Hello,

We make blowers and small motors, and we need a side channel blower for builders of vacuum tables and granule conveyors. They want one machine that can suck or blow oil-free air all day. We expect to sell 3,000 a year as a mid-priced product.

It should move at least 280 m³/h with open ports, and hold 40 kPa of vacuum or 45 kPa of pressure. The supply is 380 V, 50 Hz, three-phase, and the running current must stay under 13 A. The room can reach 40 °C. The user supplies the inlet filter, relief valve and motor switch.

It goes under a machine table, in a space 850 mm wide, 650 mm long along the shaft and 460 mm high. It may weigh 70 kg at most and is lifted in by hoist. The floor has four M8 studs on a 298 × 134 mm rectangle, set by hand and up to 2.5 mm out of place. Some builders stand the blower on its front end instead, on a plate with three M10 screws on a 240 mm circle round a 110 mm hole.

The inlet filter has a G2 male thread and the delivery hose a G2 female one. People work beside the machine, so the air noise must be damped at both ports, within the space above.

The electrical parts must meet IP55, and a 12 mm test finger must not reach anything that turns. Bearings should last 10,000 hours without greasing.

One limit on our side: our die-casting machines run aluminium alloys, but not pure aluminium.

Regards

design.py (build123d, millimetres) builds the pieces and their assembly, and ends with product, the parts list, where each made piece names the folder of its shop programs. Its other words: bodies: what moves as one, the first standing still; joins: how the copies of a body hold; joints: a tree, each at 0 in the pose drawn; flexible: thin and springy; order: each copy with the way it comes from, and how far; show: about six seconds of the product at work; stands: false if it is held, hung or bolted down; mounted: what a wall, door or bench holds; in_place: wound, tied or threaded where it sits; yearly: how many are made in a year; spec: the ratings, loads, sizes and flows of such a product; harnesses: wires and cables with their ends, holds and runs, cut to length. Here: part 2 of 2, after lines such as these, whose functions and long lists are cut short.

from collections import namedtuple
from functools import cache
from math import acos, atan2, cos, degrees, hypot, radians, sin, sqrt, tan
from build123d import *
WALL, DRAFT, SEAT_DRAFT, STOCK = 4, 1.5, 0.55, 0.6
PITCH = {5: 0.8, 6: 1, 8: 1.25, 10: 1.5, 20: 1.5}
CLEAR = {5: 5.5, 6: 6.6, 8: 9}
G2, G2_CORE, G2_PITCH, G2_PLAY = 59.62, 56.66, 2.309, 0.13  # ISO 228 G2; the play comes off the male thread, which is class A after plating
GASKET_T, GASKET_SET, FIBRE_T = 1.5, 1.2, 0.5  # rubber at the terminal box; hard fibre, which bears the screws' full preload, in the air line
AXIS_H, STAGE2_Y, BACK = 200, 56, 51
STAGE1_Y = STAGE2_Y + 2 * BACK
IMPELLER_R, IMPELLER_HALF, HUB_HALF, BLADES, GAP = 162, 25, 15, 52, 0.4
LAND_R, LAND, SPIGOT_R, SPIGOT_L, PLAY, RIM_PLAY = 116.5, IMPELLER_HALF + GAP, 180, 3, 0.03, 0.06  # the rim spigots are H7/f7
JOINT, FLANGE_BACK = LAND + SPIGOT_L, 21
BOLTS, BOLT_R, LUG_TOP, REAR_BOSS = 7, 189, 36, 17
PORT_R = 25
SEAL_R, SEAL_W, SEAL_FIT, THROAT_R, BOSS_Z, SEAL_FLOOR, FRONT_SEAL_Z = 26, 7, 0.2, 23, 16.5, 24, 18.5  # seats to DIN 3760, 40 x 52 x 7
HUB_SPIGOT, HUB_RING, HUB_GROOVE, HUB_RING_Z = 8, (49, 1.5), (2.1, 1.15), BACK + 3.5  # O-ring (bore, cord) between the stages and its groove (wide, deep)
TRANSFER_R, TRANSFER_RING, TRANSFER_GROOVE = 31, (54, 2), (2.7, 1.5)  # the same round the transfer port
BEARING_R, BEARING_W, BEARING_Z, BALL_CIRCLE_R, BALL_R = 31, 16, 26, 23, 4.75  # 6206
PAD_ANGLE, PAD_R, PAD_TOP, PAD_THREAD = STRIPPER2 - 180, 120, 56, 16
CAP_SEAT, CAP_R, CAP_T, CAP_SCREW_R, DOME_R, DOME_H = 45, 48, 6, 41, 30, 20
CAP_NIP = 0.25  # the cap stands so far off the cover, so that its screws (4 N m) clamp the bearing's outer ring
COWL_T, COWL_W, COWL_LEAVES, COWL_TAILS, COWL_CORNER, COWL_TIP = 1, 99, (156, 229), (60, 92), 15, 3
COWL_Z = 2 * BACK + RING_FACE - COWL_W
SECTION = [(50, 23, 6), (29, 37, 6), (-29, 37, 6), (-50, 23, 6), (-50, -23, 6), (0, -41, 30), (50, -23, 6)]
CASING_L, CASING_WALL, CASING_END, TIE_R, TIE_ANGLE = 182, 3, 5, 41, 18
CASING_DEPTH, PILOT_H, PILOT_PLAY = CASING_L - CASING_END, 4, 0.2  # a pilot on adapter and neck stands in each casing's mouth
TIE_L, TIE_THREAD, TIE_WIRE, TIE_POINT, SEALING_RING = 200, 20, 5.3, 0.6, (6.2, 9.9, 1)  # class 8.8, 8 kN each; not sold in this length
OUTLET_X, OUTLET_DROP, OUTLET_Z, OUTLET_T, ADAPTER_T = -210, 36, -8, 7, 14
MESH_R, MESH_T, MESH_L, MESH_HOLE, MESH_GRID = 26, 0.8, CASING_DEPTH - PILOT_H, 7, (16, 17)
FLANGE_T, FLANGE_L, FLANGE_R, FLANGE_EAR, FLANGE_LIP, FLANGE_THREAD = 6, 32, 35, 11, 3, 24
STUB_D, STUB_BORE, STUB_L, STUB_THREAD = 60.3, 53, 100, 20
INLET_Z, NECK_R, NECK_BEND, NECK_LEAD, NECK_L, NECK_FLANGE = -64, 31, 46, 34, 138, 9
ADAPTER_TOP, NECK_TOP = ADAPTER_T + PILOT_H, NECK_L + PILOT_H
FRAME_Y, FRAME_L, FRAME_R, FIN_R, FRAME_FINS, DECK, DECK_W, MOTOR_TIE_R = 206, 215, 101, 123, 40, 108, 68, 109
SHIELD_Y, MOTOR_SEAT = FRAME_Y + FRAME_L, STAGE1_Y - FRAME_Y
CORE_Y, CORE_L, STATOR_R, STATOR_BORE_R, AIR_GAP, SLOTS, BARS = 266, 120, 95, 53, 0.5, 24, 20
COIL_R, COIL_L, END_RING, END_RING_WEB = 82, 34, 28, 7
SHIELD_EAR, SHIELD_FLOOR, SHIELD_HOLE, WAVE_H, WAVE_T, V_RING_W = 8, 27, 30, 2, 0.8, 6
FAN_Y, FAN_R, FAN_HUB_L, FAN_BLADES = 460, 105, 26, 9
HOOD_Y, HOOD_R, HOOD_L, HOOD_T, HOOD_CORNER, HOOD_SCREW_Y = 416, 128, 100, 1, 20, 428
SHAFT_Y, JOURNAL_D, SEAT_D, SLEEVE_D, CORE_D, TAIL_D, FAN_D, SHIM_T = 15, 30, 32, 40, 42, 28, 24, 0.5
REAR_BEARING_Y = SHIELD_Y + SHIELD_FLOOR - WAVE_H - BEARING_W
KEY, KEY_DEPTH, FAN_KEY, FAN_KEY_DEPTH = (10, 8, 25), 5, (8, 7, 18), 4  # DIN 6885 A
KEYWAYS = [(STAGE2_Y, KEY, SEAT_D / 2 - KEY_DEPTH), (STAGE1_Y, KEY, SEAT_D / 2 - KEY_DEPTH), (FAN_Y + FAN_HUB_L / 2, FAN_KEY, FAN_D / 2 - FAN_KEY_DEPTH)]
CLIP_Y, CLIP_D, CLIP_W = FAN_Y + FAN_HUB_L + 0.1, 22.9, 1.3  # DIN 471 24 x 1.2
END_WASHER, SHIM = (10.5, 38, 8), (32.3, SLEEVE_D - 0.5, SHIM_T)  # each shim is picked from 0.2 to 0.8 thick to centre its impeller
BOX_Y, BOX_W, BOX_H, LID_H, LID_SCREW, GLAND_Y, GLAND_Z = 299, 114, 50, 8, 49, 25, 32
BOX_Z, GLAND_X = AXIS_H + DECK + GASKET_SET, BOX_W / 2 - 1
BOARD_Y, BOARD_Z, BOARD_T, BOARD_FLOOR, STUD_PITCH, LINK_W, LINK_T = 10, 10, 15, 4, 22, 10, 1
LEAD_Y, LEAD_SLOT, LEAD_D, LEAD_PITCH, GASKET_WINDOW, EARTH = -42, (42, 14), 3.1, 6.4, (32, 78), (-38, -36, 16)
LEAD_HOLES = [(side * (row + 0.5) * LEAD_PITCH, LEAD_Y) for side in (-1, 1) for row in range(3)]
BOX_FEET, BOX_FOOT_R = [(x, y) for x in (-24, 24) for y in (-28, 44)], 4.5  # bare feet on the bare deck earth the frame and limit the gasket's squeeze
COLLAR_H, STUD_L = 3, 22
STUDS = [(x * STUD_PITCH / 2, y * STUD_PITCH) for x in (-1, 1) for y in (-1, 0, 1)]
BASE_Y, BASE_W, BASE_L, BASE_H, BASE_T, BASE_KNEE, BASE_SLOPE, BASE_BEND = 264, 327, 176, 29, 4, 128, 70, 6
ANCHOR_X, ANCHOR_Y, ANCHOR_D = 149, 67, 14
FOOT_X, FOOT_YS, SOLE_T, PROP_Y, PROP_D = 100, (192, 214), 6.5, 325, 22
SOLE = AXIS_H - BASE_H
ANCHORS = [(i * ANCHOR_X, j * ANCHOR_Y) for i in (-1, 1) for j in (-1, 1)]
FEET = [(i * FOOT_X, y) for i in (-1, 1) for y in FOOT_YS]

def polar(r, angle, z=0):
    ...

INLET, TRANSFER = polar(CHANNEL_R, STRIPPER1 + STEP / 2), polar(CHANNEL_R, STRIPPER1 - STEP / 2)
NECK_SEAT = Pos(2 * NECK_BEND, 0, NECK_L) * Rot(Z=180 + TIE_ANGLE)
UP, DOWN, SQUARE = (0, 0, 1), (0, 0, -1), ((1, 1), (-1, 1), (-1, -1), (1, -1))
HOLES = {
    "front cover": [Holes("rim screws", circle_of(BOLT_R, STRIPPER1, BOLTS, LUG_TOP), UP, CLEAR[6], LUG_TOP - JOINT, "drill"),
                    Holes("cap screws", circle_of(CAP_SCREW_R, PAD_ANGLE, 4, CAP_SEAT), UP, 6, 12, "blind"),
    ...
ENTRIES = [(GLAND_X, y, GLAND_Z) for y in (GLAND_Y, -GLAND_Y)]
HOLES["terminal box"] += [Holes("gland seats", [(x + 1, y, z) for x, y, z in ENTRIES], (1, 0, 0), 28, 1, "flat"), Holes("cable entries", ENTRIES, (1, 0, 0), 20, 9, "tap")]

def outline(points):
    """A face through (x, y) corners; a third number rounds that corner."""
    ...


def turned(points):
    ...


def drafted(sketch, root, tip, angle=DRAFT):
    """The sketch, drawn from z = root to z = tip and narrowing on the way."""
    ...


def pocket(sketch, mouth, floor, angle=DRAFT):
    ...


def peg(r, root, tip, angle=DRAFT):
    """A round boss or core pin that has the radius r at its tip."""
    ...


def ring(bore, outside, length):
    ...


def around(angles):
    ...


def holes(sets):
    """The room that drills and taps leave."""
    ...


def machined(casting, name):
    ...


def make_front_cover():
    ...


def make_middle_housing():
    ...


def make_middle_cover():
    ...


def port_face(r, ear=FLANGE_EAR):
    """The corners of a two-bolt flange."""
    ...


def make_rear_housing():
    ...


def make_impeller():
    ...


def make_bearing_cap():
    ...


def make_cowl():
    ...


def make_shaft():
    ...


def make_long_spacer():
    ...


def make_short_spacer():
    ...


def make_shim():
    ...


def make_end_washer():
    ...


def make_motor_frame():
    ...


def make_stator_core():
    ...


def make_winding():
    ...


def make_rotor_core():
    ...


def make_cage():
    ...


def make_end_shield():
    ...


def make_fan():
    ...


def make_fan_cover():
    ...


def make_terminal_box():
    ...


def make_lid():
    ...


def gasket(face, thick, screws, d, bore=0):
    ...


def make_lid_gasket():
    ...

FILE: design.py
def make_box_gasket():  # it is also the grommet that holds each lead clear of the slot's edges
    with BuildSketch() as s:
        RectangleRounded(DECK_W, BOX_W - 4, 3)
        with Locations(LEAD_HOLES):
            Circle(LEAD_D / 2, mode=Mode.SUBTRACT)
        with Locations((0, BOARD_Y)):
            RectangleRounded(*GASKET_WINDOW, 3, mode=Mode.SUBTRACT)
    return gasket(s.sketch, GASKET_T, BOX_FEET, 2 * BOX_FOOT_R + 0.5)


def casing_mouth(play=0):
    """The corners of a casing's inside at its open end, or of what goes in with this play."""
    corners, inset, points = [], CASING_WALL + play, [Vector(p[:2]) for p in SECTION]
    for before, at, after, (_, _, r) in zip(points[-1:] + points, points, points[1:] + points, SECTION):
        a, b = (Vector(UP).cross(side).normalized() for side in (at - before, after - at))
        corner = at + (a + b) * inset / (1 + a.dot(b))
        corners.append((corner.X, corner.Y, r + 1.5 - inset))
    return corners


def pilot():
    with BuildPart() as p:
        extrude(outline(casing_mouth(PILOT_PLAY)), PILOT_H)
    return p.part


def make_casing_gasket():
    with BuildPart() as p:
        extrude(outline(SECTION) - outline(casing_mouth(PILOT_PLAY / 2)), FIBRE_T)
    return p.part


def make_adapter_gasket():
    return gasket(outline(SECTION), FIBRE_T, HOLES["adapter"][0].at, CLEAR[6], PORT_R)


def make_port_gasket():
    return gasket(outline(port_face(FLANGE_R - 1, 8)), FIBRE_T, HOLES["port flange"][0].at, CLEAR[6], PORT_R)


def make_neck_gasket():
    return gasket(outline(port_face(FLANGE_R - 1)), FIBRE_T, HOLES["neck"][0].at, CLEAR[8], PORT_R)


@cache
def casing_casting():
    with BuildPart() as p:
        add(drafted(outline(SECTION), -STOCK, CASING_L + STOCK, 1))
        fillet(p.edges().group_by(Axis.Z)[-1], 1.5)
        add(pocket(outline(casing_mouth()), -STOCK, CASING_DEPTH, 1), mode=Mode.SUBTRACT)
        add(peg(PORT_R, CASING_L + STOCK, CASING_DEPTH, 3), mode=Mode.SUBTRACT)
    return p.part


def faced_casing(name):
    with BuildPart() as p:
        add(machined(casing_casting(), name))
        add(peg(65, 0, CASING_L, 0), mode=Mode.INTERSECT)
    return p.part


def make_outlet_casing():
    return faced_casing("outlet casing")


def make_inlet_casing():
    return faced_casing("inlet casing")


def make_mesh_tube():
    across, along = MESH_GRID
    with BuildPart() as p:
        add(ring(2 * (MESH_R - MESH_T), 2 * MESH_R, MESH_L))
        with Locations([(0, 0, MESH_L * (k + 1) / (along + 1)) for k in range(along)]), around([k * 360 / across for k in range(1, across)]), Locations((MESH_R, 0)):
            Cylinder(MESH_HOLE / 2, 6, rotation=(0, 90, 0), mode=Mode.SUBTRACT)
    return p.part


def absorber_section():
    """It fills the casing from mesh to wall and guides the tie screws; the casing's taper squeezes it."""
    with BuildSketch() as s:
        add(outline(casing_mouth(0.5)))
        Circle(MESH_R, mode=Mode.SUBTRACT)
        with PolarLocations(TIE_R, 2, TIE_ANGLE):
            Circle(CLEAR[6] / 2, mode=Mode.SUBTRACT)
    return s.sketch


def make_absorber():
    with BuildPart() as p:
        extrude(absorber_section(), MESH_L)
    return p.part


def port_flange_casting():
    with BuildPart() as p:
        add(drafted(outline(port_face(FLANGE_R + 0.5)), -STOCK, FLANGE_T))
        add(peg(FLANGE_R - 0.5, 0, FLANGE_L, 1))
        add([peg(G2_CORE / 2 - 1, FLANGE_L, FLANGE_LIP + STOCK, 1), peg(PORT_R, FLANGE_LIP + 1, -STOCK)], mode=Mode.SUBTRACT)
    return p.part


def make_port_flange():
    with BuildPart() as p:
        add(port_flange_casting())
        split(bisect_by=Plane.XY)
        add([peg(G2_CORE / 2, FLANGE_L, FLANGE_LIP, 0), peg(G2 / 2, FLANGE_L, FLANGE_L - FLANGE_THREAD, 0), *holes(HOLES["port flange"])], mode=Mode.SUBTRACT)
    return p.part


def make_pipe_stub():
    half = [(STUB_BORE / 2, 0), (G2 / 2 - 1.5, 0), (G2 / 2, 1.5), (G2 / 2, STUB_THREAD), (STUB_D / 2, STUB_THREAD + 0.5)]
    return turned(half + [(r, STUB_L - z) for r, z in reversed(half)])


def adapter_casting():
    with BuildPart() as p:
        add(drafted(outline(SECTION), ADAPTER_TOP + 1, -1, 2))
        add(peg(PORT_R - 0.5, ADAPTER_TOP + 1, -1, 2), mode=Mode.SUBTRACT)
    return p.part


def make_adapter():
    with BuildPart() as p:
        add(adapter_casting())
        add(peg(65, 0, ADAPTER_T, 0) + Pos(Z=ADAPTER_T) * pilot(), mode=Mode.INTERSECT)
        add(holes(HOLES["adapter"]), mode=Mode.SUBTRACT)
    return p.part


def neck_run(r, past):
    """The neck's S-bend in the plane y = 0, running so far past both joint faces."""
    with BuildPart() as p:
        with BuildLine(Plane.XZ):
            lead = Line((0, -past), (0, NECK_LEAD))
            first = JernArc(lead @ 1, (0, 1), NECK_BEND, -90)
            second = RadiusArc((NECK_BEND, NECK_LEAD + NECK_BEND), (2 * NECK_BEND, NECK_LEAD + 2 * NECK_BEND), -NECK_BEND)
            Line(second @ 1, (2 * NECK_BEND, NECK_TOP + past))
        with BuildSketch(Plane.XY.offset(-past)):
            Circle(r)
        sweep()
    return p.part


def neck_casting():
    crest = polar(55, -TIE_ANGLE)  # the plate backs the casing's whole rim, and is widest on the parting
    plate = [(crest.X, crest.Y), *SECTION[:4], (-crest.X, -crest.Y), SECTION[4], (-41, -32, 6), (0, -41, 30), (41, -32, 6), SECTION[6]]
    with BuildPart() as p:
        add(neck_run(NECK_R, -6))
        for face, x, low, high in ((outline(port_face(FLANGE_R - 1)), 0, -2, NECK_FLANGE), (Rot(Z=180 + TIE_ANGLE) * outline(plate), 2 * NECK_BEND, NECK_L - NECK_FLANGE, NECK_TOP + 2)):
            with BuildPart():  # a flange, drafted both ways from the parting
                extrude(Pos(x, 0, (low + high) / 2) * face, 10, both=True)
                with BuildSketch(Plane.XZ), Locations((x, (low + high) / 2)):
                    Rectangle(120, high - low)
                extrude(amount=50, both=True, taper=DRAFT, mode=Mode.INTERSECT)
        with Locations((2 * NECK_BEND, 0, NECK_L - 2)), PolarLocations(TIE_R, 2):
            add(turned([(0, 0), (8, 0), (7.5, -19, 6.5), (0, -19)]))
            with Locations((-8, 0, -8)):
                Cylinder(4, 14, rotation=(0, 90, 0))
        add(neck_run(PORT_R, 5), mode=Mode.SUBTRACT)
    return p.part


def make_neck():
    with BuildPart() as p:
        add(neck_casting())
        add(peg(200, 0, NECK_L, 0) + NECK_SEAT * pilot(), mode=Mode.INTERSECT)
        add(holes(HOLES["neck"]), mode=Mode.SUBTRACT)
    return p.part


BASE_SHOULDER = BASE_KNEE - (BASE_H - BASE_T) / tan(radians(BASE_SLOPE))
BASE_SCREWS = [(x, y - BASE_Y) for x, y in FEET + [(0, PROP_Y)]]


def make_base():
    half = [(BASE_W / 2, BASE_T / 2), (BASE_KNEE, BASE_T / 2), (BASE_SHOULDER, BASE_H - BASE_T / 2)]
    with BuildPart() as p:
        with BuildLine(Plane.XZ):
            FilletPolyline(*half, *[(-x, z) for x, z in reversed(half)], radius=BASE_BEND + BASE_T / 2)
        with BuildSketch(Plane.YZ.offset(BASE_W / 2)), Locations((0, BASE_T / 2)):
            Rectangle(BASE_L, BASE_T)
        sweep()
        fillet([e for e in p.edges().filter_by(Axis.Z) if abs(e.center().X) > BASE_W / 2 - 1], 4)
        with BuildSketch():
            with Locations(ANCHORS):
                Circle(ANCHOR_D / 2)
            with Locations(BASE_SCREWS):
                Circle(CLEAR[8] / 2)
        extrude(amount=BASE_H, mode=Mode.SUBTRACT)
    return p.part


def make_prop():
    return ring(PROP_D - 12, PROP_D, SOLE - FIN_R)


def make_link():
    with BuildPart() as p:
        with BuildSketch():
            SlotCenterToCenter(STUD_PITCH, LINK_W)
            with GridLocations(STUD_PITCH, 0, 2, 1):
                Circle(CLEAR[5] / 2, mode=Mode.SUBTRACT)
        extrude(amount=LINK_T)
    return p.part


# Bought parts
def hexagon(flats, z0, z1):
    with BuildPart() as p:
        with BuildSketch(Plane.XY.offset(z0)):
            RegularPolygon(flats / 2, 6, major_radius=False)
        extrude(amount=z1 - z0)
    return p.part


def make_screw(d, length, head="socket"):
    with BuildPart() as p:
        add(peg(d / 2, 0, -length, 0))
        if head == "hex":
            add(hexagon({8: 13, 10: 16}[d], 0, {8: 5.3, 10: 6.4}[d]))
        elif head == "pan":
            add(turned([(0, 0), (0.95 * d, 0), (0.95 * d, 0.74 * d, 2), (0, 0.74 * d)]))
            with Locations((0, 0, 0.74 * d)), around((0, 90)):
                Box(d, 1, 4, mode=Mode.SUBTRACT)
        elif head == "sunk":
            add(peg(d / 2, 0, -0.62 * d, 45))
            add(hexagon(3, -2.2, 0), mode=Mode.SUBTRACT)
        else:
            add(turned([(0, 0), (r := {5: 4.25, 6: 5, 8: 6.5}[d], 0), (r, d, 0.6), (0, d)]))
            add(hexagon({5: 4, 6: 5, 8: 6}[d], 0.45 * d, d), mode=Mode.SUBTRACT)
    return p.part


def make_tie_screw():  # its shank is the wire on which the thread is rolled
    tip = TIE_WIRE / 2 - TIE_POINT
    with BuildPart() as p:
        add(make_screw(6, TIE_L))
        add(Pos(Z=TIE_THREAD - TIE_L) * ring(TIE_WIRE, 8, TIE_L - TIE_THREAD), mode=Mode.SUBTRACT)
        add(turned([(tip, -TIE_L), (tip + 2, -TIE_L), (tip + 2, 2 - TIE_L)]), mode=Mode.SUBTRACT)
    return p.part


def make_nut(d, flats, high):
    with BuildPart() as p:
        add(hexagon(flats, 0, high))
        Hole(d / 2)
    return p.part


def make_key(wide, high, long):
    with BuildPart() as p:
        with BuildSketch():
            SlotOverall(long, wide, rotation=90)
        extrude(amount=high)
    return p.part


def make_spring_washer():
    """Three waves that give 180 N, drawn 0.3 into the shield that they press on."""
    high, wave = WAVE_H + 0.3, [(-16, 0), (-12, 0), (-2, 1), (2, 1), (12, 0), (16, 0)]
    with BuildPart() as p:
        with BuildSketch(Plane.YZ):
            add(outline([(1.7 * y, k * (high - WAVE_T)) for y, k in wave] + [(1.7 * y, k * (high - WAVE_T) + WAVE_T) for y, k in reversed(wave)]))
        extrude(amount=31)
        with Locations(Rot(Z=-60)):
            Cylinder(30.5, 10, 120, align=None, mode=Mode.INTERSECT)
        Cylinder(25.5, 20, mode=Mode.SUBTRACT)
        with around((120, 240)):
            add(p.part)
    return p.part


def make_circlip():  # without its two eyes
    with BuildPart() as p:
        add(ring(CLIP_D, 30, 1.2))
        with Locations((0, FAN_D / 2)):
            Box(3, 10, 5, mode=Mode.SUBTRACT)
    return p.part


def make_inner_ring():
    with BuildPart() as p:
        add(ring(JOURNAL_D, 40.2, BEARING_W))
        with Locations((0, 0, BEARING_W / 2)):
            Torus(BALL_CIRCLE_R, BALL_R + PLAY, mode=Mode.SUBTRACT)
    return p.part


def make_outer_ring():
    """With the track of its balls, which run in the inner ring's groove."""
    with BuildPart() as p:
        add(ring(40.8, 2 * BEARING_R, BEARING_W))
        with Locations((0, 0, BEARING_W / 2)):
            Torus(BALL_CIRCLE_R, BALL_R)
    return p.part


def make_lip_seal():
    """One lip faces each way, for pressure and for vacuum."""
    r, case = SLEEVE_D / 2, SEAL_R + SEAL_FIT / 2
    lip = [(r, 1.1), (r, 0), (r + 0.7, 0), (r + 0.7, 0.8), (r + 1.5, 1.4), (r + 3.5, 1.4)]
    return turned([(r + 1.2, 2), *lip, (r + 3.5, 0), (case, 0), (case, SEAL_W), (r + 3.5, SEAL_W), *[(x, 4 - z) for x, z in reversed(lip)]])


def make_v_ring():
    """Its bore is drawn 0.5 into the shaft that it grips, and its lip 0.3 into the shield that it runs on."""
    r = TAIL_D / 2 - 0.5
    return turned([(r, 1.5), (r + 4.5, -0.3), (r + 4.8, 0.4), (r + 1.5, 2.2), (r + 4, 2.2), (r + 3.5, V_RING_W), (r, V_RING_W)])


def make_o_ring(bore, cord):
    with BuildPart() as p:
        Torus((bore + cord) / 2, cord / 2)
    return p.part


def make_terminal_board():
    with BuildPart() as p:
        with BuildSketch():
            RectangleRounded(STUD_PITCH + 18, 2 * STUD_PITCH + 20, 3)
        extrude(amount=BOARD_T)
        with Locations(STUDS):
            add([peg(5, BOARD_T, BOARD_T + COLLAR_H, 0), peg(2.5, BOARD_T, BOARD_T + STUD_L, 0)])
        with Locations((0, 0, BOARD_T)), GridLocations(0, STUD_PITCH, 1, 2):
            CounterBoreHole(CLEAR[5] / 2, 4.75, BOARD_T - BOARD_FLOOR)
    return p.part


def make_gland():
    with BuildPart() as p:
        add(turned([(0, -7), (10, -7), (10, 12), (12, 12), (12, 32, 5), (0, 32)]))
        add([hexagon(24, 0, 5), hexagon(24.2, 12, 24)])
        Cylinder(6.5, 80, mode=Mode.SUBTRACT)
    return p.part


def make_screw_plug():
    with BuildPart() as p:
        add([peg(10, 0, -7, 0), hexagon(22, 0, 3)])
    return p.part


def make_eye_bolt():  # DIN 580 M8
    with BuildPart() as p:
        add(turned([(0, -13), (4, -13), (4, 0), (10, 0), (9, 6), (0, 6)]))
        with Locations((0, 0, 18.5)):
            Torus(14, 4, rotation=(90, 0, 0))
    return p.part


def forward(y):
    """On the shaft's axis at y, with z toward the front."""
    return Pos(0, y, AXIS_H) * Rot(X=90)


def rearward(y):
    return Pos(0, y, AXIS_H) * Rot(X=-90)


def nut_seat(root, z):
    """How thick a housing's drafted plate is under the high side of a nut at z."""
    return root - (FLANGE_BACK - z - 4) * tan(radians(SEAT_DRAFT))


def on_holes(place, h, lift=0):
    return [place * Plane(at, z_dir=h.out).location * Pos(Z=lift) for at in h.at]


STAGE1, STAGE2, BOX = forward(STAGE1_Y), forward(STAGE2_Y), Pos(0, BOX_Y, BOX_Z)
OUTLET = STAGE2 * Plane((OUTLET_X, -OUTLET_DROP, OUTLET_Z), x_dir=(0, 1, 0), z_dir=(-1, 0, 0)).location
ADAPTER = OUTLET * Pos(Z=FIBRE_T)
NECK = Pos(INLET.X, 0, INLET.Y) * rearward(STAGE1_Y - INLET_Z + FIBRE_T) * Rot(Z=-TIE_ANGLE)
CASINGS = [seat * Pos(Z=FIBRE_T) for seat in (ADAPTER * Pos(Z=ADAPTER_T), NECK * NECK_SEAT)]
PORTS = [place * Pos(Z=CASING_L + FIBRE_T) * Rot(Z=a) for place, a in zip(CASINGS, (TIE_ANGLE, -TIE_ANGLE))]
UNDER = Pos(Z=-(GASKET_SET + GASKET_T) / 2)  # a squeezed gasket under a piece
BEHIND = Pos(Z=-FIBRE_T)  # a fibre gasket behind a piece
CAP, FRAME, SHIELD, BOARD = STAGE2 * Pos(Z=CAP_SEAT + CAP_NIP), rearward(FRAME_Y), rearward(SHIELD_Y), BOX * Pos(0, BOARD_Y, BOARD_Z)
FRONT_BEARING, REAR_BEARING, SHAFT_END = STAGE2 * Pos(Z=BEARING_Z), rearward(REAR_BEARING_Y), STAGE2 * Pos(Z=BEARING_Z + BEARING_W)
COWL, STUB = STAGE1 * Pos(Z=COWL_Z), PORTS[0] * Pos(Z=FLANGE_L - STUB_THREAD)
ADAPTER_SEATS, TIE_SEATS = on_holes(ADAPTER, HOLES["adapter"][1], -HOLES["adapter"][1].depth), [place * Pos(x, 0, FLANGE_T) for place in PORTS for x in (TIE_R, -TIE_R)]
NUT_H, LUG_T = 4.7, 0.8
# On each stud: collar, winding lug, washer, spring washer, nut; then link, washer, spring washer, nut, with room for the supply's lug.
LUG_Z = BOARD_T + COLLAR_H
LINK_Z = LUG_Z + LUG_T + 1.5 + NUT_H
TERMINALS = [BOARD * Pos(x, y, z) for z in (LUG_Z + LUG_T, LINK_Z + LINK_T) for x, y in STUDS]
EARTHS, BOX_SEATS = [BOX * Pos(EARTH), *on_holes(FRAME, HOLES["motor frame"][2])], on_holes(BOX, HOLES["terminal box"][1])

if __name__ == "__main__":
    impeller, casing_gasket, port_gasket, mesh_tube, absorber, port_flange = make_impeller(), make_casing_gasket(), make_port_gasket(), make_mesh_tube(), make_absorber(), make_port_flange()
    assembly = Compound(children=[
        STAGE1 * make_rear_housing(),  # Rear housing-1
        STAGE1 * make_middle_cover(),  # Middle cover-1
        STAGE2 * make_middle_housing(),  # Middle housing-1
        STAGE2 * make_front_cover(),  # Front cover-1
        CAP * make_bearing_cap(),  # Bearing cap-1
        COWL * make_cowl(),  # Cowl-1
        *[place * Rot(Z=90) * impeller for place in (STAGE1, STAGE2)],  # Impeller
        rearward(SHAFT_Y) * make_shaft(),  # Shaft-1
        *[place * Pos(Z=HUB_HALF) * make_shim() for place in (STAGE1, STAGE2)],  # Shim
        STAGE1 * Pos(Z=HUB_HALF + SHIM_T) * make_long_spacer(),  # Long spacer-1
        STAGE2 * Pos(Z=HUB_HALF + SHIM_T) * make_short_spacer(),  # Short spacer-1
        SHAFT_END * make_end_washer(),  # End washer-1
        FRAME * make_motor_frame(),  # Motor frame-1
        rearward(CORE_Y) * make_stator_core(),  # Stator core-1
        rearward(CORE_Y) * make_winding(),  # Winding-1
        rearward(CORE_Y) * make_rotor_core(),  # Rotor core-1
        rearward(CORE_Y) * make_cage(),  # Cage-1
        SHIELD * make_end_shield(),  # End shield-1
        rearward(FAN_Y) * make_fan(),  # Fan-1
        rearward(HOOD_Y) * make_fan_cover(),  # Fan cover-1
        BOX * UNDER * make_box_gasket(),  # Box gasket-1
        BOX * make_terminal_box(),  # Terminal box-1
        BOX * Pos(Z=BOX_H + GASKET_SET) * UNDER * make_lid_gasket(),  # Lid gasket-1
        BOX * Pos(Z=BOX_H + GASKET_SET) * make_lid(),  # Lid-1
        *[BOARD * Pos(0, y * STUD_PITCH, LINK_Z) * make_link() for y in (-1, 0, 1)],  # Link
        NECK * make_neck(),  # Neck-1
        ADAPTER * make_adapter(),  # Adapter-1
        CASINGS[0] * make_outlet_casing(),  # Outlet casing-1
        CASINGS[1] * make_inlet_casing(),  # Inlet casing-1
        *[place * BEHIND * casing_gasket for place in CASINGS],  # Casing gasket
        ADAPTER * BEHIND * make_adapter_gasket(),  # Adapter gasket-1
        NECK * BEHIND * make_neck_gasket(),  # Neck gasket-1
        *[place * Pos(Z=PILOT_H) * mesh_tube for place in CASINGS],  # Mesh tube
        *[place * absorber for place in (CASINGS[0] * Pos(Z=PILOT_H), CASINGS[1] * Pos(Z=CASING_DEPTH) * Rot(Y=180))],  # Absorber
        *[place * BEHIND * port_gasket for place in PORTS],  # Port gasket
        *[place * port_flange for place in PORTS],  # Port flange
        STUB * make_pipe_stub(),  # Pipe stub-1
        Pos(0, BASE_Y) * make_base(),  # Base-1
        Pos(0, PROP_Y, BASE_H) * make_prop(),  # Motor support-1
        *[place * make_inner_ring() for place in (FRONT_BEARING, REAR_BEARING)],  # Bearing inner ring
        *[place * make_outer_ring() for place in (FRONT_BEARING, REAR_BEARING)],  # Bearing outer ring
        REAR_BEARING * Pos(Z=BEARING_W) * make_spring_washer(),  # Wave washer-1
        *[place * make_lip_seal() for place in (STAGE1 * Pos(Z=-SEAL_FLOOR), STAGE2 * Pos(Z=-SEAL_FLOOR), STAGE2 * Pos(Z=FRONT_SEAL_Z))],  # Lip seal
        SHIELD * Pos(Z=SHIELD_FLOOR + WALL) * make_v_ring(),  # V ring-1
        STAGE1 * Pos(Z=HUB_RING_Z) * make_o_ring(*HUB_RING),  # Hub O-ring-1
        STAGE1 * Pos(TRANSFER.X, TRANSFER.Y, BACK - TRANSFER_GROOVE[1] / 2) * make_o_ring(*TRANSFER_RING),  # Transfer O-ring-1
        *[Pos(0, y, AXIS_H + floor) * make_key(*size) for y, size, floor in KEYWAYS[1::-1]],  # Impeller key
        Pos(0, KEYWAYS[2][0], AXIS_H + KEYWAYS[2][2]) * make_key(*FAN_KEY),  # Fan key-1
        rearward(CLIP_Y) * make_circlip(),  # Circlip-1
        SHAFT_END * Pos(Z=END_WASHER[2]) * ring(10.5, 16, 1),  # Lock washer-1
        SHAFT_END * Pos(Z=END_WASHER[2] + 1) * make_screw(10, 30, "hex"),  # End screw-1
        *[place * make_screw(6, 120) for place in on_holes(STAGE2, HOLES["front cover"][0])],  # Cover screw
        *[place * make_screw(6, 16) for place in on_holes(CAP, HOLES["bearing cap"][0])],  # Cap screw
        *[place * peg(4, 0, -250, 0) for place in on_holes(SHIELD, HOLES["end shield"][0], 12)],  # Motor rod
        *[place * make_nut(8, 13, 6.8) for place in on_holes(SHIELD, HOLES["end shield"][0])],  # Motor nut
        *[on_holes(SHIELD, h, HOOD_T)[0] * make_screw(5, 10, "pan") for h in HOLES["end shield"][1:]],  # Fan cover screw
        *[place * Pos(Z=0.6) * make_screw(5, 16) for place in BOX_SEATS],  # Box screw
        *[place * make_screw(5, 20, "sunk") for place in on_holes(BOX, HOLES["terminal box"][0], GASKET_SET + LID_H)],  # Lid screw
        BOARD * make_terminal_board(),  # Terminal board-1
        *[place * make_screw(5, 12) for place in on_holes(BOX, HOLES["terminal box"][2], BOARD_FLOOR)],  # Board screw
        *[place * ring(5.3, 10, 1) for place in TERMINALS],  # Terminal washer
        *[place * Pos(Z=1) * ring(5.3, 10, 0.5) for place in TERMINALS],  # Terminal spring washer
        *[place * Pos(Z=1.5) * make_nut(5, 8, NUT_H) for place in TERMINALS],  # Terminal nut
        *[place * ring(5.3, 10, 1) for place in EARTHS],  # Earth washer
        *[place * ring(5.3, 9, 0.6) for place in [earth * Pos(Z=1) for earth in EARTHS] + BOX_SEATS],  # Earth lock washer
        *[place * Pos(Z=1.6) * make_screw(5, 10, "pan") for place in EARTHS],  # Earth screw
        BOX * Pos(ENTRIES[0]) * Rot(Y=90) * make_gland(),  # Cable gland-1
        BOX * Pos(ENTRIES[1]) * Rot(Y=90) * make_screw_plug(),  # Screw plug-1
        Pos(0, FRAME_Y + HOLES["motor frame"][0].at[0][2], AXIS_H + DECK) * Rot(Z=60) * make_eye_bolt(),  # Eye bolt-1
        *[NECK * Pos(x, 0, NECK_FLANGE) * Rot(Z=30) * make_screw(8, 20, "hex") for x in (TIE_R, -TIE_R)],  # Neck bolt
        *[place * ring(*SEALING_RING) for place in TIE_SEATS + ADAPTER_SEATS],  # Sealing ring
        *[place * Pos(Z=SEALING_RING[2]) * make_screw(6, 25) for place in ADAPTER_SEATS],  # Adapter screw
        *[STAGE2 * Pos(x + nut_seat(OUTLET_T, z), y, z) * Rot(Y=90) * make_nut(6, 10, 5.2) for x, y, z in HOLES["middle housing"][1].at],  # Adapter nut
        *[place * Pos(Z=SEALING_RING[2]) * make_tie_screw() for place in TIE_SEATS],  # Tie screw
        *[Pos(x, y, BASE_H - BASE_T) * Rot(X=180) * make_screw(8, 20) for x, y in FEET],  # Foot screw
        *[Pos(x, y, BASE_H + nut_seat(SOLE_T, STAGE1_Y - y)) * Rot(Z=30) * make_nut(8, 13, 6.8) for x, y in FEET],  # Foot nut
        Pos(0, PROP_Y, BASE_H - BASE_T) * Rot(X=180) * make_screw(8, 65),  # Support screw-1
        *[on_holes(stage, h, COWL_T)[0] * make_screw(5, 8, "pan") for stage, name in ((STAGE1, "middle cover"), (STAGE2, "middle housing")) for h in HOLES[name][-2:]],  # Cowl screw
        *[Pos(x, BASE_Y + y, 25) * peg(4, 0, -25, 0) for x, y in ANCHORS],  # Anchor stud
        *[Pos(x, BASE_Y + y, BASE_T) * ring(8.4, 24, 2) for x, y in ANCHORS],  # Anchor washer
        *[Pos(x, BASE_Y + y, BASE_T + 2) * make_nut(8, 13, 6.8) for x, y in ANCHORS],  # Anchor nut
    ])


def copies(name, last, first=1):
    return [f"{name}-{k}" for k in range(first, last + 1)]


def put(what, way, travel):
    return {"put": what if isinstance(what, list) else [what], "from": way, "travel": travel}


def made(names, material, finish, **more):
    return {name: {"folder": name.lower().replace(" ", "_"), "material": material, "finish": finish, **more} for name in names.split(", ")}


def thread(male, d, pitch, start, end, x=0, y=0):
    return {"male": male, "d": d, "pitch": pitch, "from": [x, y, start], "to": [x, y, end]}


FRONT, REAR, ABOVE, BELOW, LEFT, RIGHT = [0, -1, 0], [0, 1, 0], [0, 0, 1], [0, 0, -1], [-1, 0, 0], [1, 0, 0]
SILVER, BEARING = "#b9babd paint", {"bought": "BEARING 6206-2RS C3, greased for 150 C", "material": "bearing steel 100Cr6", "finish": "steel"}
RPM, WATTS, VOLTS, PHASE_AMPS, BAR = 2900, 5500, 380, 6.6, 0.5  # supply cable, overload switch, inlet filter and relief valve belong to the installation
# The winding's ends in the order of the studs (IEC 60034-8); the three links put them in delta.
LEADS = [("W2", "grey"), ("U2", "brown"), ("V2", "black"), ("U1", "brown"), ("V1", "black"), ("W1", "grey")]
LEAD_LENGTHS = (100, 119, 145)
TERMINAL_STACK = ("Terminal washer", "Terminal spring washer", "Terminal nut")


def point(place, *at):
    return list((place * Pos(*at)).position)


def lead(k):
    """One end of the winding: up through the slot and the gasket, along the floor, where it leaves the gland free, and up to its stud."""
    (net, colour), (x, y), side, row = LEADS[k], STUDS[k], -1 if k < 3 else 1, k % 3
    root, lane, low = LEAD_HOLES[k][0], side * (32 + 4 * row), 13
    way = [(root, LEAD_Y, low), *[(lane, LEAD_Y + 24 - 2 * row, low)] * (row > 0), (lane, BOARD_Y + y, low), (lane, BOARD_Y + y, BOARD_Z + LUG_Z + 2)]
    return {"name": f"Lead {net}", "after": "Board screw-2",
            "ends": {"coil": {"on": "Winding-1", "by": "lead", "at": [root, BOX_Y + LEAD_Y, AXIS_H + sqrt(COIL_R ** 2 - root ** 2)], "out": ABOVE},
                     "stud": {"on": "Terminal board-1", "by": "ring M5", "at": point(BOARD, x, y, LUG_Z), "out": [side, 0, 0], "row": ABOVE}},
            "runs": [{"via": ["coil", LEAD_LENGTHS[row], *[point(BOX, *at) for at in way], "stud"], "dressed": True}],
            "wires": [[net, "coil.1", "stud.1", f"1.5 mm2 {colour} silicone 600 V", PHASE_AMPS]]}


product = {
    "name": "Two-stage side channel blower",
    "yearly": 3000,
    "pieces": {
        **made("Rear housing, Middle cover, Middle housing, Front cover, Bearing cap, End shield, Terminal box, Lid, Outlet casing, Inlet casing", "aluminium A380", SILVER),
        **made("Port flange", "aluminium A380", SILVER, threads=[thread(False, G2, G2_PITCH, FLANGE_L - FLANGE_THREAD, FLANGE_L)]),
        **made("Impeller", "aluminium A380", "aluminium"),
        **made("Cage", "aluminium A380", "aluminium"),
        **made("Neck, Adapter", "aluminium A356", SILVER),
        **made("Motor frame", "aluminium 6063-T6", SILVER),
        **made("Cowl, Fan cover", "steel DC01", SILVER),
        **made("Base", "mild steel S235", SILVER),
        **made("Motor support", "aluminium 6061-T6", "aluminium"),
        **made("Pipe stub", "mild steel S235", "zinc steel", threads=[thread(True, G2, G2_PITCH, 0, STUB_THREAD), thread(True, G2, G2_PITCH, STUB_L - STUB_THREAD, STUB_L)]),
        **made("Shaft, Long spacer, Short spacer", "steel C45", "steel"),
        **made("Tie screw", "bolt steel 23MnB4", "zinc steel", threads=[thread(True, 6, PITCH[6], TIE_THREAD - TIE_L, -TIE_L)]),
        **made("End washer", "steel C45", "zinc steel"),
        **made("Shim", "steel DC01", "steel"),
        **made("Stator core, Rotor core", "electrical steel M400-50A", "steel"),
        **made("Winding", "copper winding", "copper"),
        **made("Fan", "PA6-GF30", "black plastic"),
        **made("Link", "brass C260", "brass"),
        **made("Box gasket, Lid gasket", "rubber EPDM", "black rubber"),
        **made("Casing gasket, Adapter gasket, Neck gasket, Port gasket", "aramid paper", "dark grey fibre"),  # compressed aramid fibre jointing
        **made("Mesh tube", "galvanised steel DX51D", "zinc steel"),
        **made("Absorber", "foam", "dark grey foam"),  # open-cell melamine foam for 150 C
        "Bearing inner ring": BEARING,
        "Bearing outer ring": BEARING,
        "Wave washer": {"bought": "wave spring washer 51 x 61 x 0.8 for a 6206 bearing", "material": "spring steel", "finish": "blackened steel", "grams": 6, "flexible": True},  # 3.5 high when free
        "Lip seal": {"bought": "PTFE shaft seal 40 x 52 x 7, two opposed lips, for dry running to 12 m/s and 3 bar", "material": "PTFE", "finish": "black plastic", "grams": 20, "flexible": True},
        "V ring": {"bought": "V-ring shaft seal VA-28 FKM", "material": "rubber FKM", "finish": "black rubber", "grams": 3},
        "Hub O-ring": {"bought": "ORING %gx%g" % HUB_RING, "material": "rubber FKM", "finish": "black rubber"},
        "Transfer O-ring": {"bought": "ORING %gx%g" % TRANSFER_RING, "material": "rubber FKM", "finish": "black rubber"},
        "Impeller key": {"bought": "parallel key DIN 6885 A 10 x 8 x 25", "material": "steel C45", "finish": "steel"},
        "Fan key": {"bought": "parallel key DIN 6885 A 8 x 7 x 18", "material": "steel C45", "finish": "steel"},
        "Circlip": {"bought": "circlip DIN 471 24 x 1.2", "material": "spring steel", "finish": "blackened steel", "flexible": True},
        "Sealing ring": {"bought": "sealing ring DIN 7603 A 6 x 10 x 1", "material": "copper", "finish": "copper"},
        "Earth lock washer": {"bought": "serrated safety washer M5", "material": "spring steel", "finish": "zinc steel"},
        "Lock washer": {"bought": "serrated safety washer M10", "material": "spring steel", "finish": "blackened steel"},
        "Anchor stud": {"bought": "ROD M8x25", "finish": "blackened steel"},  # only the end that stands out of the floor; the nut draws against the rest
        "Anchor washer": {"bought": "large washer ISO 7093 M8", "material": "mild steel S235", "finish": "zinc steel"},
        "Terminal board": {"bought": "motor terminal board, six brass M5 studs with collars, 690 V 25 A", "material": "bakelite", "finish": "black plastic", "grams": 70,
                           "threads": [thread(True, 5, PITCH[5], LUG_Z, BOARD_T + STUD_L, x, y) for x, y in STUDS]},
        "Terminal nut": {"bought": "ISO4032 M5", "material": "brass C360", "finish": "brass"},
        "Terminal washer": {"bought": "ISO7089 M5", "material": "brass C260", "finish": "brass"},
        "Cable gland": {"bought": "cable gland M20 x 1.5, IP68", "material": "PA6", "finish": SILVER, "grams": 12, "threads": [thread(True, 20, PITCH[20], 0, -7)]},
        "Screw plug": {"bought": "screw plug M20 x 1.5, IP68", "material": "PA6", "finish": SILVER, "grams": 4, "threads": [thread(True, 20, PITCH[20], 0, -7)]},
        "Eye bolt": {"bought": "lifting eye DIN 580 M8", "material": "mild steel S235", "finish": "zinc steel", "threads": [thread(True, 8, PITCH[8], 0, -13)]},
        **{name: {"bought": standard, "finish": "zinc steel"} for name, standard in {  # all but the box, board and earth screws go in with thread locker
            "End screw": "ISO4017 M10x30", "Cover screw": "ISO4762 M6x120", "Cap screw": "ISO4762 M6x16", "Motor rod": "ROD M8x250", "Motor nut": "ISO4032 M8",
            "Fan cover screw": "ISO7045 M5x10", "Box screw": "ISO4762 M5x16", "Lid screw": "ISO10642 M5x20", "Board screw": "ISO4762 M5x12", "Terminal spring washer": "DIN137 M5",
            "Earth washer": "ISO7089 M5", "Earth screw": "ISO7045 M5x10", "Neck bolt": "ISO4017 M8x20", "Adapter screw": "ISO4762 M6x25", "Adapter nut": "ISO4032 M6",
            "Foot screw": "ISO4762 M8x20", "Foot nut": "ISO4032 M8", "Support screw": "ISO4762 M8x65", "Cowl screw": "ISO7045 M5x8", "Anchor nut": "ISO4032 M8"}.items()},
    },
    "bodies": {"housing": ["Rear housing-1"],
               "rotor": ["Shaft-1", "Rotor core-1", "Cage-1", "Shim-1", "Shim-2", "Long spacer-1", "Short spacer-1", "End washer-1", "Lock washer-1", "End screw-1", "Fan-1", "Fan key-1", "Circlip-1", "V ring-1",
                         *copies("Impeller", 2), *copies("Impeller key", 2), *copies("Bearing inner ring", 2)]},
    "joins": [["Stator core-1", "Motor frame-1", "press"],  # shrunk in with the frame at 150 C
              ["V ring-1", "Shaft-1", "press"], ["Absorber-1", "Outlet casing-1", "press"], ["Absorber-2", "Inlet casing-1", "press"],
              ["Winding-1", "Stator core-1", "glue"],  # varnished into lined slots
              ["Cage-1", "Rotor core-1", "overmould"], ["Rotor core-1", "Shaft-1", "press"], ["Circlip-1", "Shaft-1", "snap"],
              *[[inner, "Shaft-1", "press"] for inner in copies("Bearing inner ring", 2)],
              *[[seal, seat, "press"] for seal, seat in zip(copies("Lip seal", 3), ("Rear housing-1", "Middle housing-1", "Front cover-1"))]],
    # The two rim joints, the bearing cap and the motor's spigots take liquid sealant, and the threads of stub and eye bolt take thread sealant
    "joints": [{"name": "shaft", "type": "hinge", "on": "housing", "moves": "rotor", "at": [0, STAGE2_Y, AXIS_H], "axis": FRONT}],
    "order": [
        {"put": ["Rear housing-1"]}, put("Lip seal-1", FRONT, 70),
        {"group": "wound core", "steps": [{"put": ["Stator core-1"]}, {"put": ["Winding-1"], "in_place": "wound"}]},
        {"group": "stator", "steps": [{"put": ["Motor frame-1"]}, put("@wound core", REAR, 200), put("Eye bolt-1", ABOVE, 20)]},
        # The cage is cast in the core's slots, not pushed in
        {"group": "rotor", "steps": [{"put": ["Rotor core-1"]}, put("Cage-1", REAR, 150), put("Shaft-1", REAR, 400), put(["Bearing inner ring-2", "Bearing outer ring-2"], REAR, 70)]},

        put("@stator", REAR, 30), put("@rotor", REAR, 420), put("Wave washer-1", REAR, 60), put("End shield-1", REAR, 90), put(copies("Motor rod", 4), REAR, 250), put(copies("Motor nut", 4), REAR, 20),
        # The stages are built with the shaft upright. Both shims are picked beforehand, from depths gauged from the front bearing's seat to each housing's floor.
        {"put": ["Impeller key-1"], "path": [[0, 0, 6], [0, -170, 0]]}, put("Impeller-1", FRONT, 180), put("Shim-1", FRONT, 140), put("Long spacer-1", FRONT, 140),
        put("Middle cover-1", FRONT, 150), put(["Hub O-ring-1", "Transfer O-ring-1"], FRONT, 110),
        {"group": "stage 2", "steps": [{"put": ["Middle housing-1"]}, put("Lip seal-2", FRONT, 70)]}, put("@stage 2", FRONT, 110),
        {"put": ["Impeller key-2"], "path": [[0, 0, 6], [0, -70, 0]]}, put("Impeller-2", FRONT, 80), put("Shim-2", FRONT, 40), put("Short spacer-1", FRONT, 40),
        {"group": "cover", "steps": [{"put": ["Front cover-1"]}, put("Lip seal-3", FRONT, 50)]}, put("@cover", FRONT, 50), put(copies("Cover screw", BOLTS), FRONT, 130),
        put(["Bearing inner ring-1", "Bearing outer ring-1"], FRONT, 40), put("End washer-1", FRONT, 30), put("Lock washer-1", FRONT, 30), put("End screw-1", FRONT, 40),
        put("Bearing cap-1", FRONT, 30), put(copies("Cap screw", 4), FRONT, 30),
        put("V ring-1", REAR, 45), put("Fan key-1", ABOVE, 10), put("Fan-1", REAR, 40), put("Circlip-1", REAR, 15), put("Fan cover-1", REAR, 100),
        *[put(screw, way, 15) for screw, way in zip(copies("Fan cover screw", 4), (RIGHT, BELOW, LEFT, ABOVE))],
        put("Box gasket-1", ABOVE, 30), put("Terminal box-1", ABOVE, 60), put(copies("Earth lock washer", 6, 3), ABOVE, 60), put(copies("Box screw", 4), ABOVE, 60),
        put("Terminal board-1", ABOVE, 50), put(copies("Board screw", 2), ABOVE, 50),
        *[put(copies(name, 6), ABOVE, 30) for name in TERMINAL_STACK], put(copies("Link", 3), ABOVE, 30), *[put(copies(name, 12, 7), ABOVE, 30) for name in TERMINAL_STACK],
        *[put(copies(name, 2), ABOVE, 40) for name in ("Earth washer", "Earth lock washer", "Earth screw")],
        put(["Cable gland-1", "Screw plug-1"], RIGHT, 15), put("Lid gasket-1", ABOVE, 10), put("Lid-1", ABOVE, 10), put(copies("Lid screw", 4), ABOVE, 25),
        put("Cowl-1", FRONT, 150), *[put(screw, [cos(radians(a)), 0, sin(radians(a))], 15) for screw, a in zip(copies("Cowl screw", 4), 2 * COWL_LEAVES)],
        put("Neck gasket-1", REAR, 10), put("Neck-1", REAR, 10),
        *[{"put": [bolt], "path": [[0, 21, 0], [x, 0, 0]]} for bolt, x in zip(copies("Neck bolt", 2), (80, -80))],
        put(copies("Foot nut", 4), REAR, 45), put("Motor support-1", BELOW, 10), put("Base-1", BELOW, 30), put([*copies("Foot screw", 4), "Support screw-1"], BELOW, 70),
        put("Adapter gasket-1", LEFT, 10), put("Adapter-1", LEFT, 20), put(copies("Adapter nut", 2), REAR, 55), put(copies("Sealing ring", 6, 5), LEFT, 15), put(copies("Adapter screw", 2), LEFT, 30),
        *[step for k, casing, way, back in ((1, "Outlet casing-1", LEFT, RIGHT), (2, "Inlet casing-1", REAR, FRONT)) for step in (
            {"group": f"silencer {k}", "steps": [{"put": [casing]}, put(f"Absorber-{k}", back, 190), put(f"Mesh tube-{k}", back, 190)]},
            put(f"Casing gasket-{k}", way, 10), put(f"@silencer {k}", way, 20), put(f"Port gasket-{k}", way, 10), put(f"Port flange-{k}", way, 10),
            put(copies("Sealing ring", 2 * k, 2 * k - 1), way, 30), put(copies("Tie screw", 2 * k, 2 * k - 1), way, 210))],
        put("Pipe stub-1", LEFT, 25),
        # The blower is lowered onto studs that stand in the floor
        put(copies("Anchor stud", 4), BELOW, 30), put(copies("Anchor washer", 4), ABOVE, 22), put(copies("Anchor nut", 4), ABOVE, 20),
    ],
    "harnesses": [lead(k) for k in range(len(LEADS))],
    "spec": {"volts": VOLTS, "watts": WATTS, "rpm": RPM, "ip": 55, "bar": BAR, "mbar": 570, "range_c": [-15, 40], "grams": 62000, "meets": ["air"],
             "wetted": ["Rear housing-1", "Middle cover-1", "Middle housing-1", "Front cover-1", "Neck-1", "Adapter-1", "Outlet casing-1", "Inlet casing-1", "Pipe stub-1",
                        "Shaft-1", "Long spacer-1", "Short spacer-1", *copies("Tie screw", 4), *copies("Sealing ring", 6),
                        *[c for name in ("Impeller", "Shim", "Mesh tube", "Absorber", "Port flange", "Adapter screw", "Casing gasket", "Port gasket") for c in copies(name, 2)],
                        *copies("Lip seal", 3), "Adapter gasket-1", "Neck gasket-1", "Hub O-ring-1", "Transfer O-ring-1"],
             "mates": [["Port flange-2", "G2"], ["Pipe stub-1", "G2"], ["Front cover-1", f"PCD {2 * PAD_R}"]],
             "flows": [{"of": "air", "bar": BAR, "in": point(PORTS[1], 0, 0, FLANGE_L - 5), "out": point(STUB, 0, 0, STUB_L - 5), "bore": 18}],
             "loads": [{"joint": "shaft", "newton_metres": round(9.55 * WATTS / RPM, 1)}, {"on": "Eye bolt-1", "newtons": 620, "way": ABOVE}]},
    "show": [{"move": {"shaft": 1440}, "seconds": 6, "steady": True}],
    "stands": False,
    "mounted": ["Base-1", *copies("Anchor stud", 4)],
}
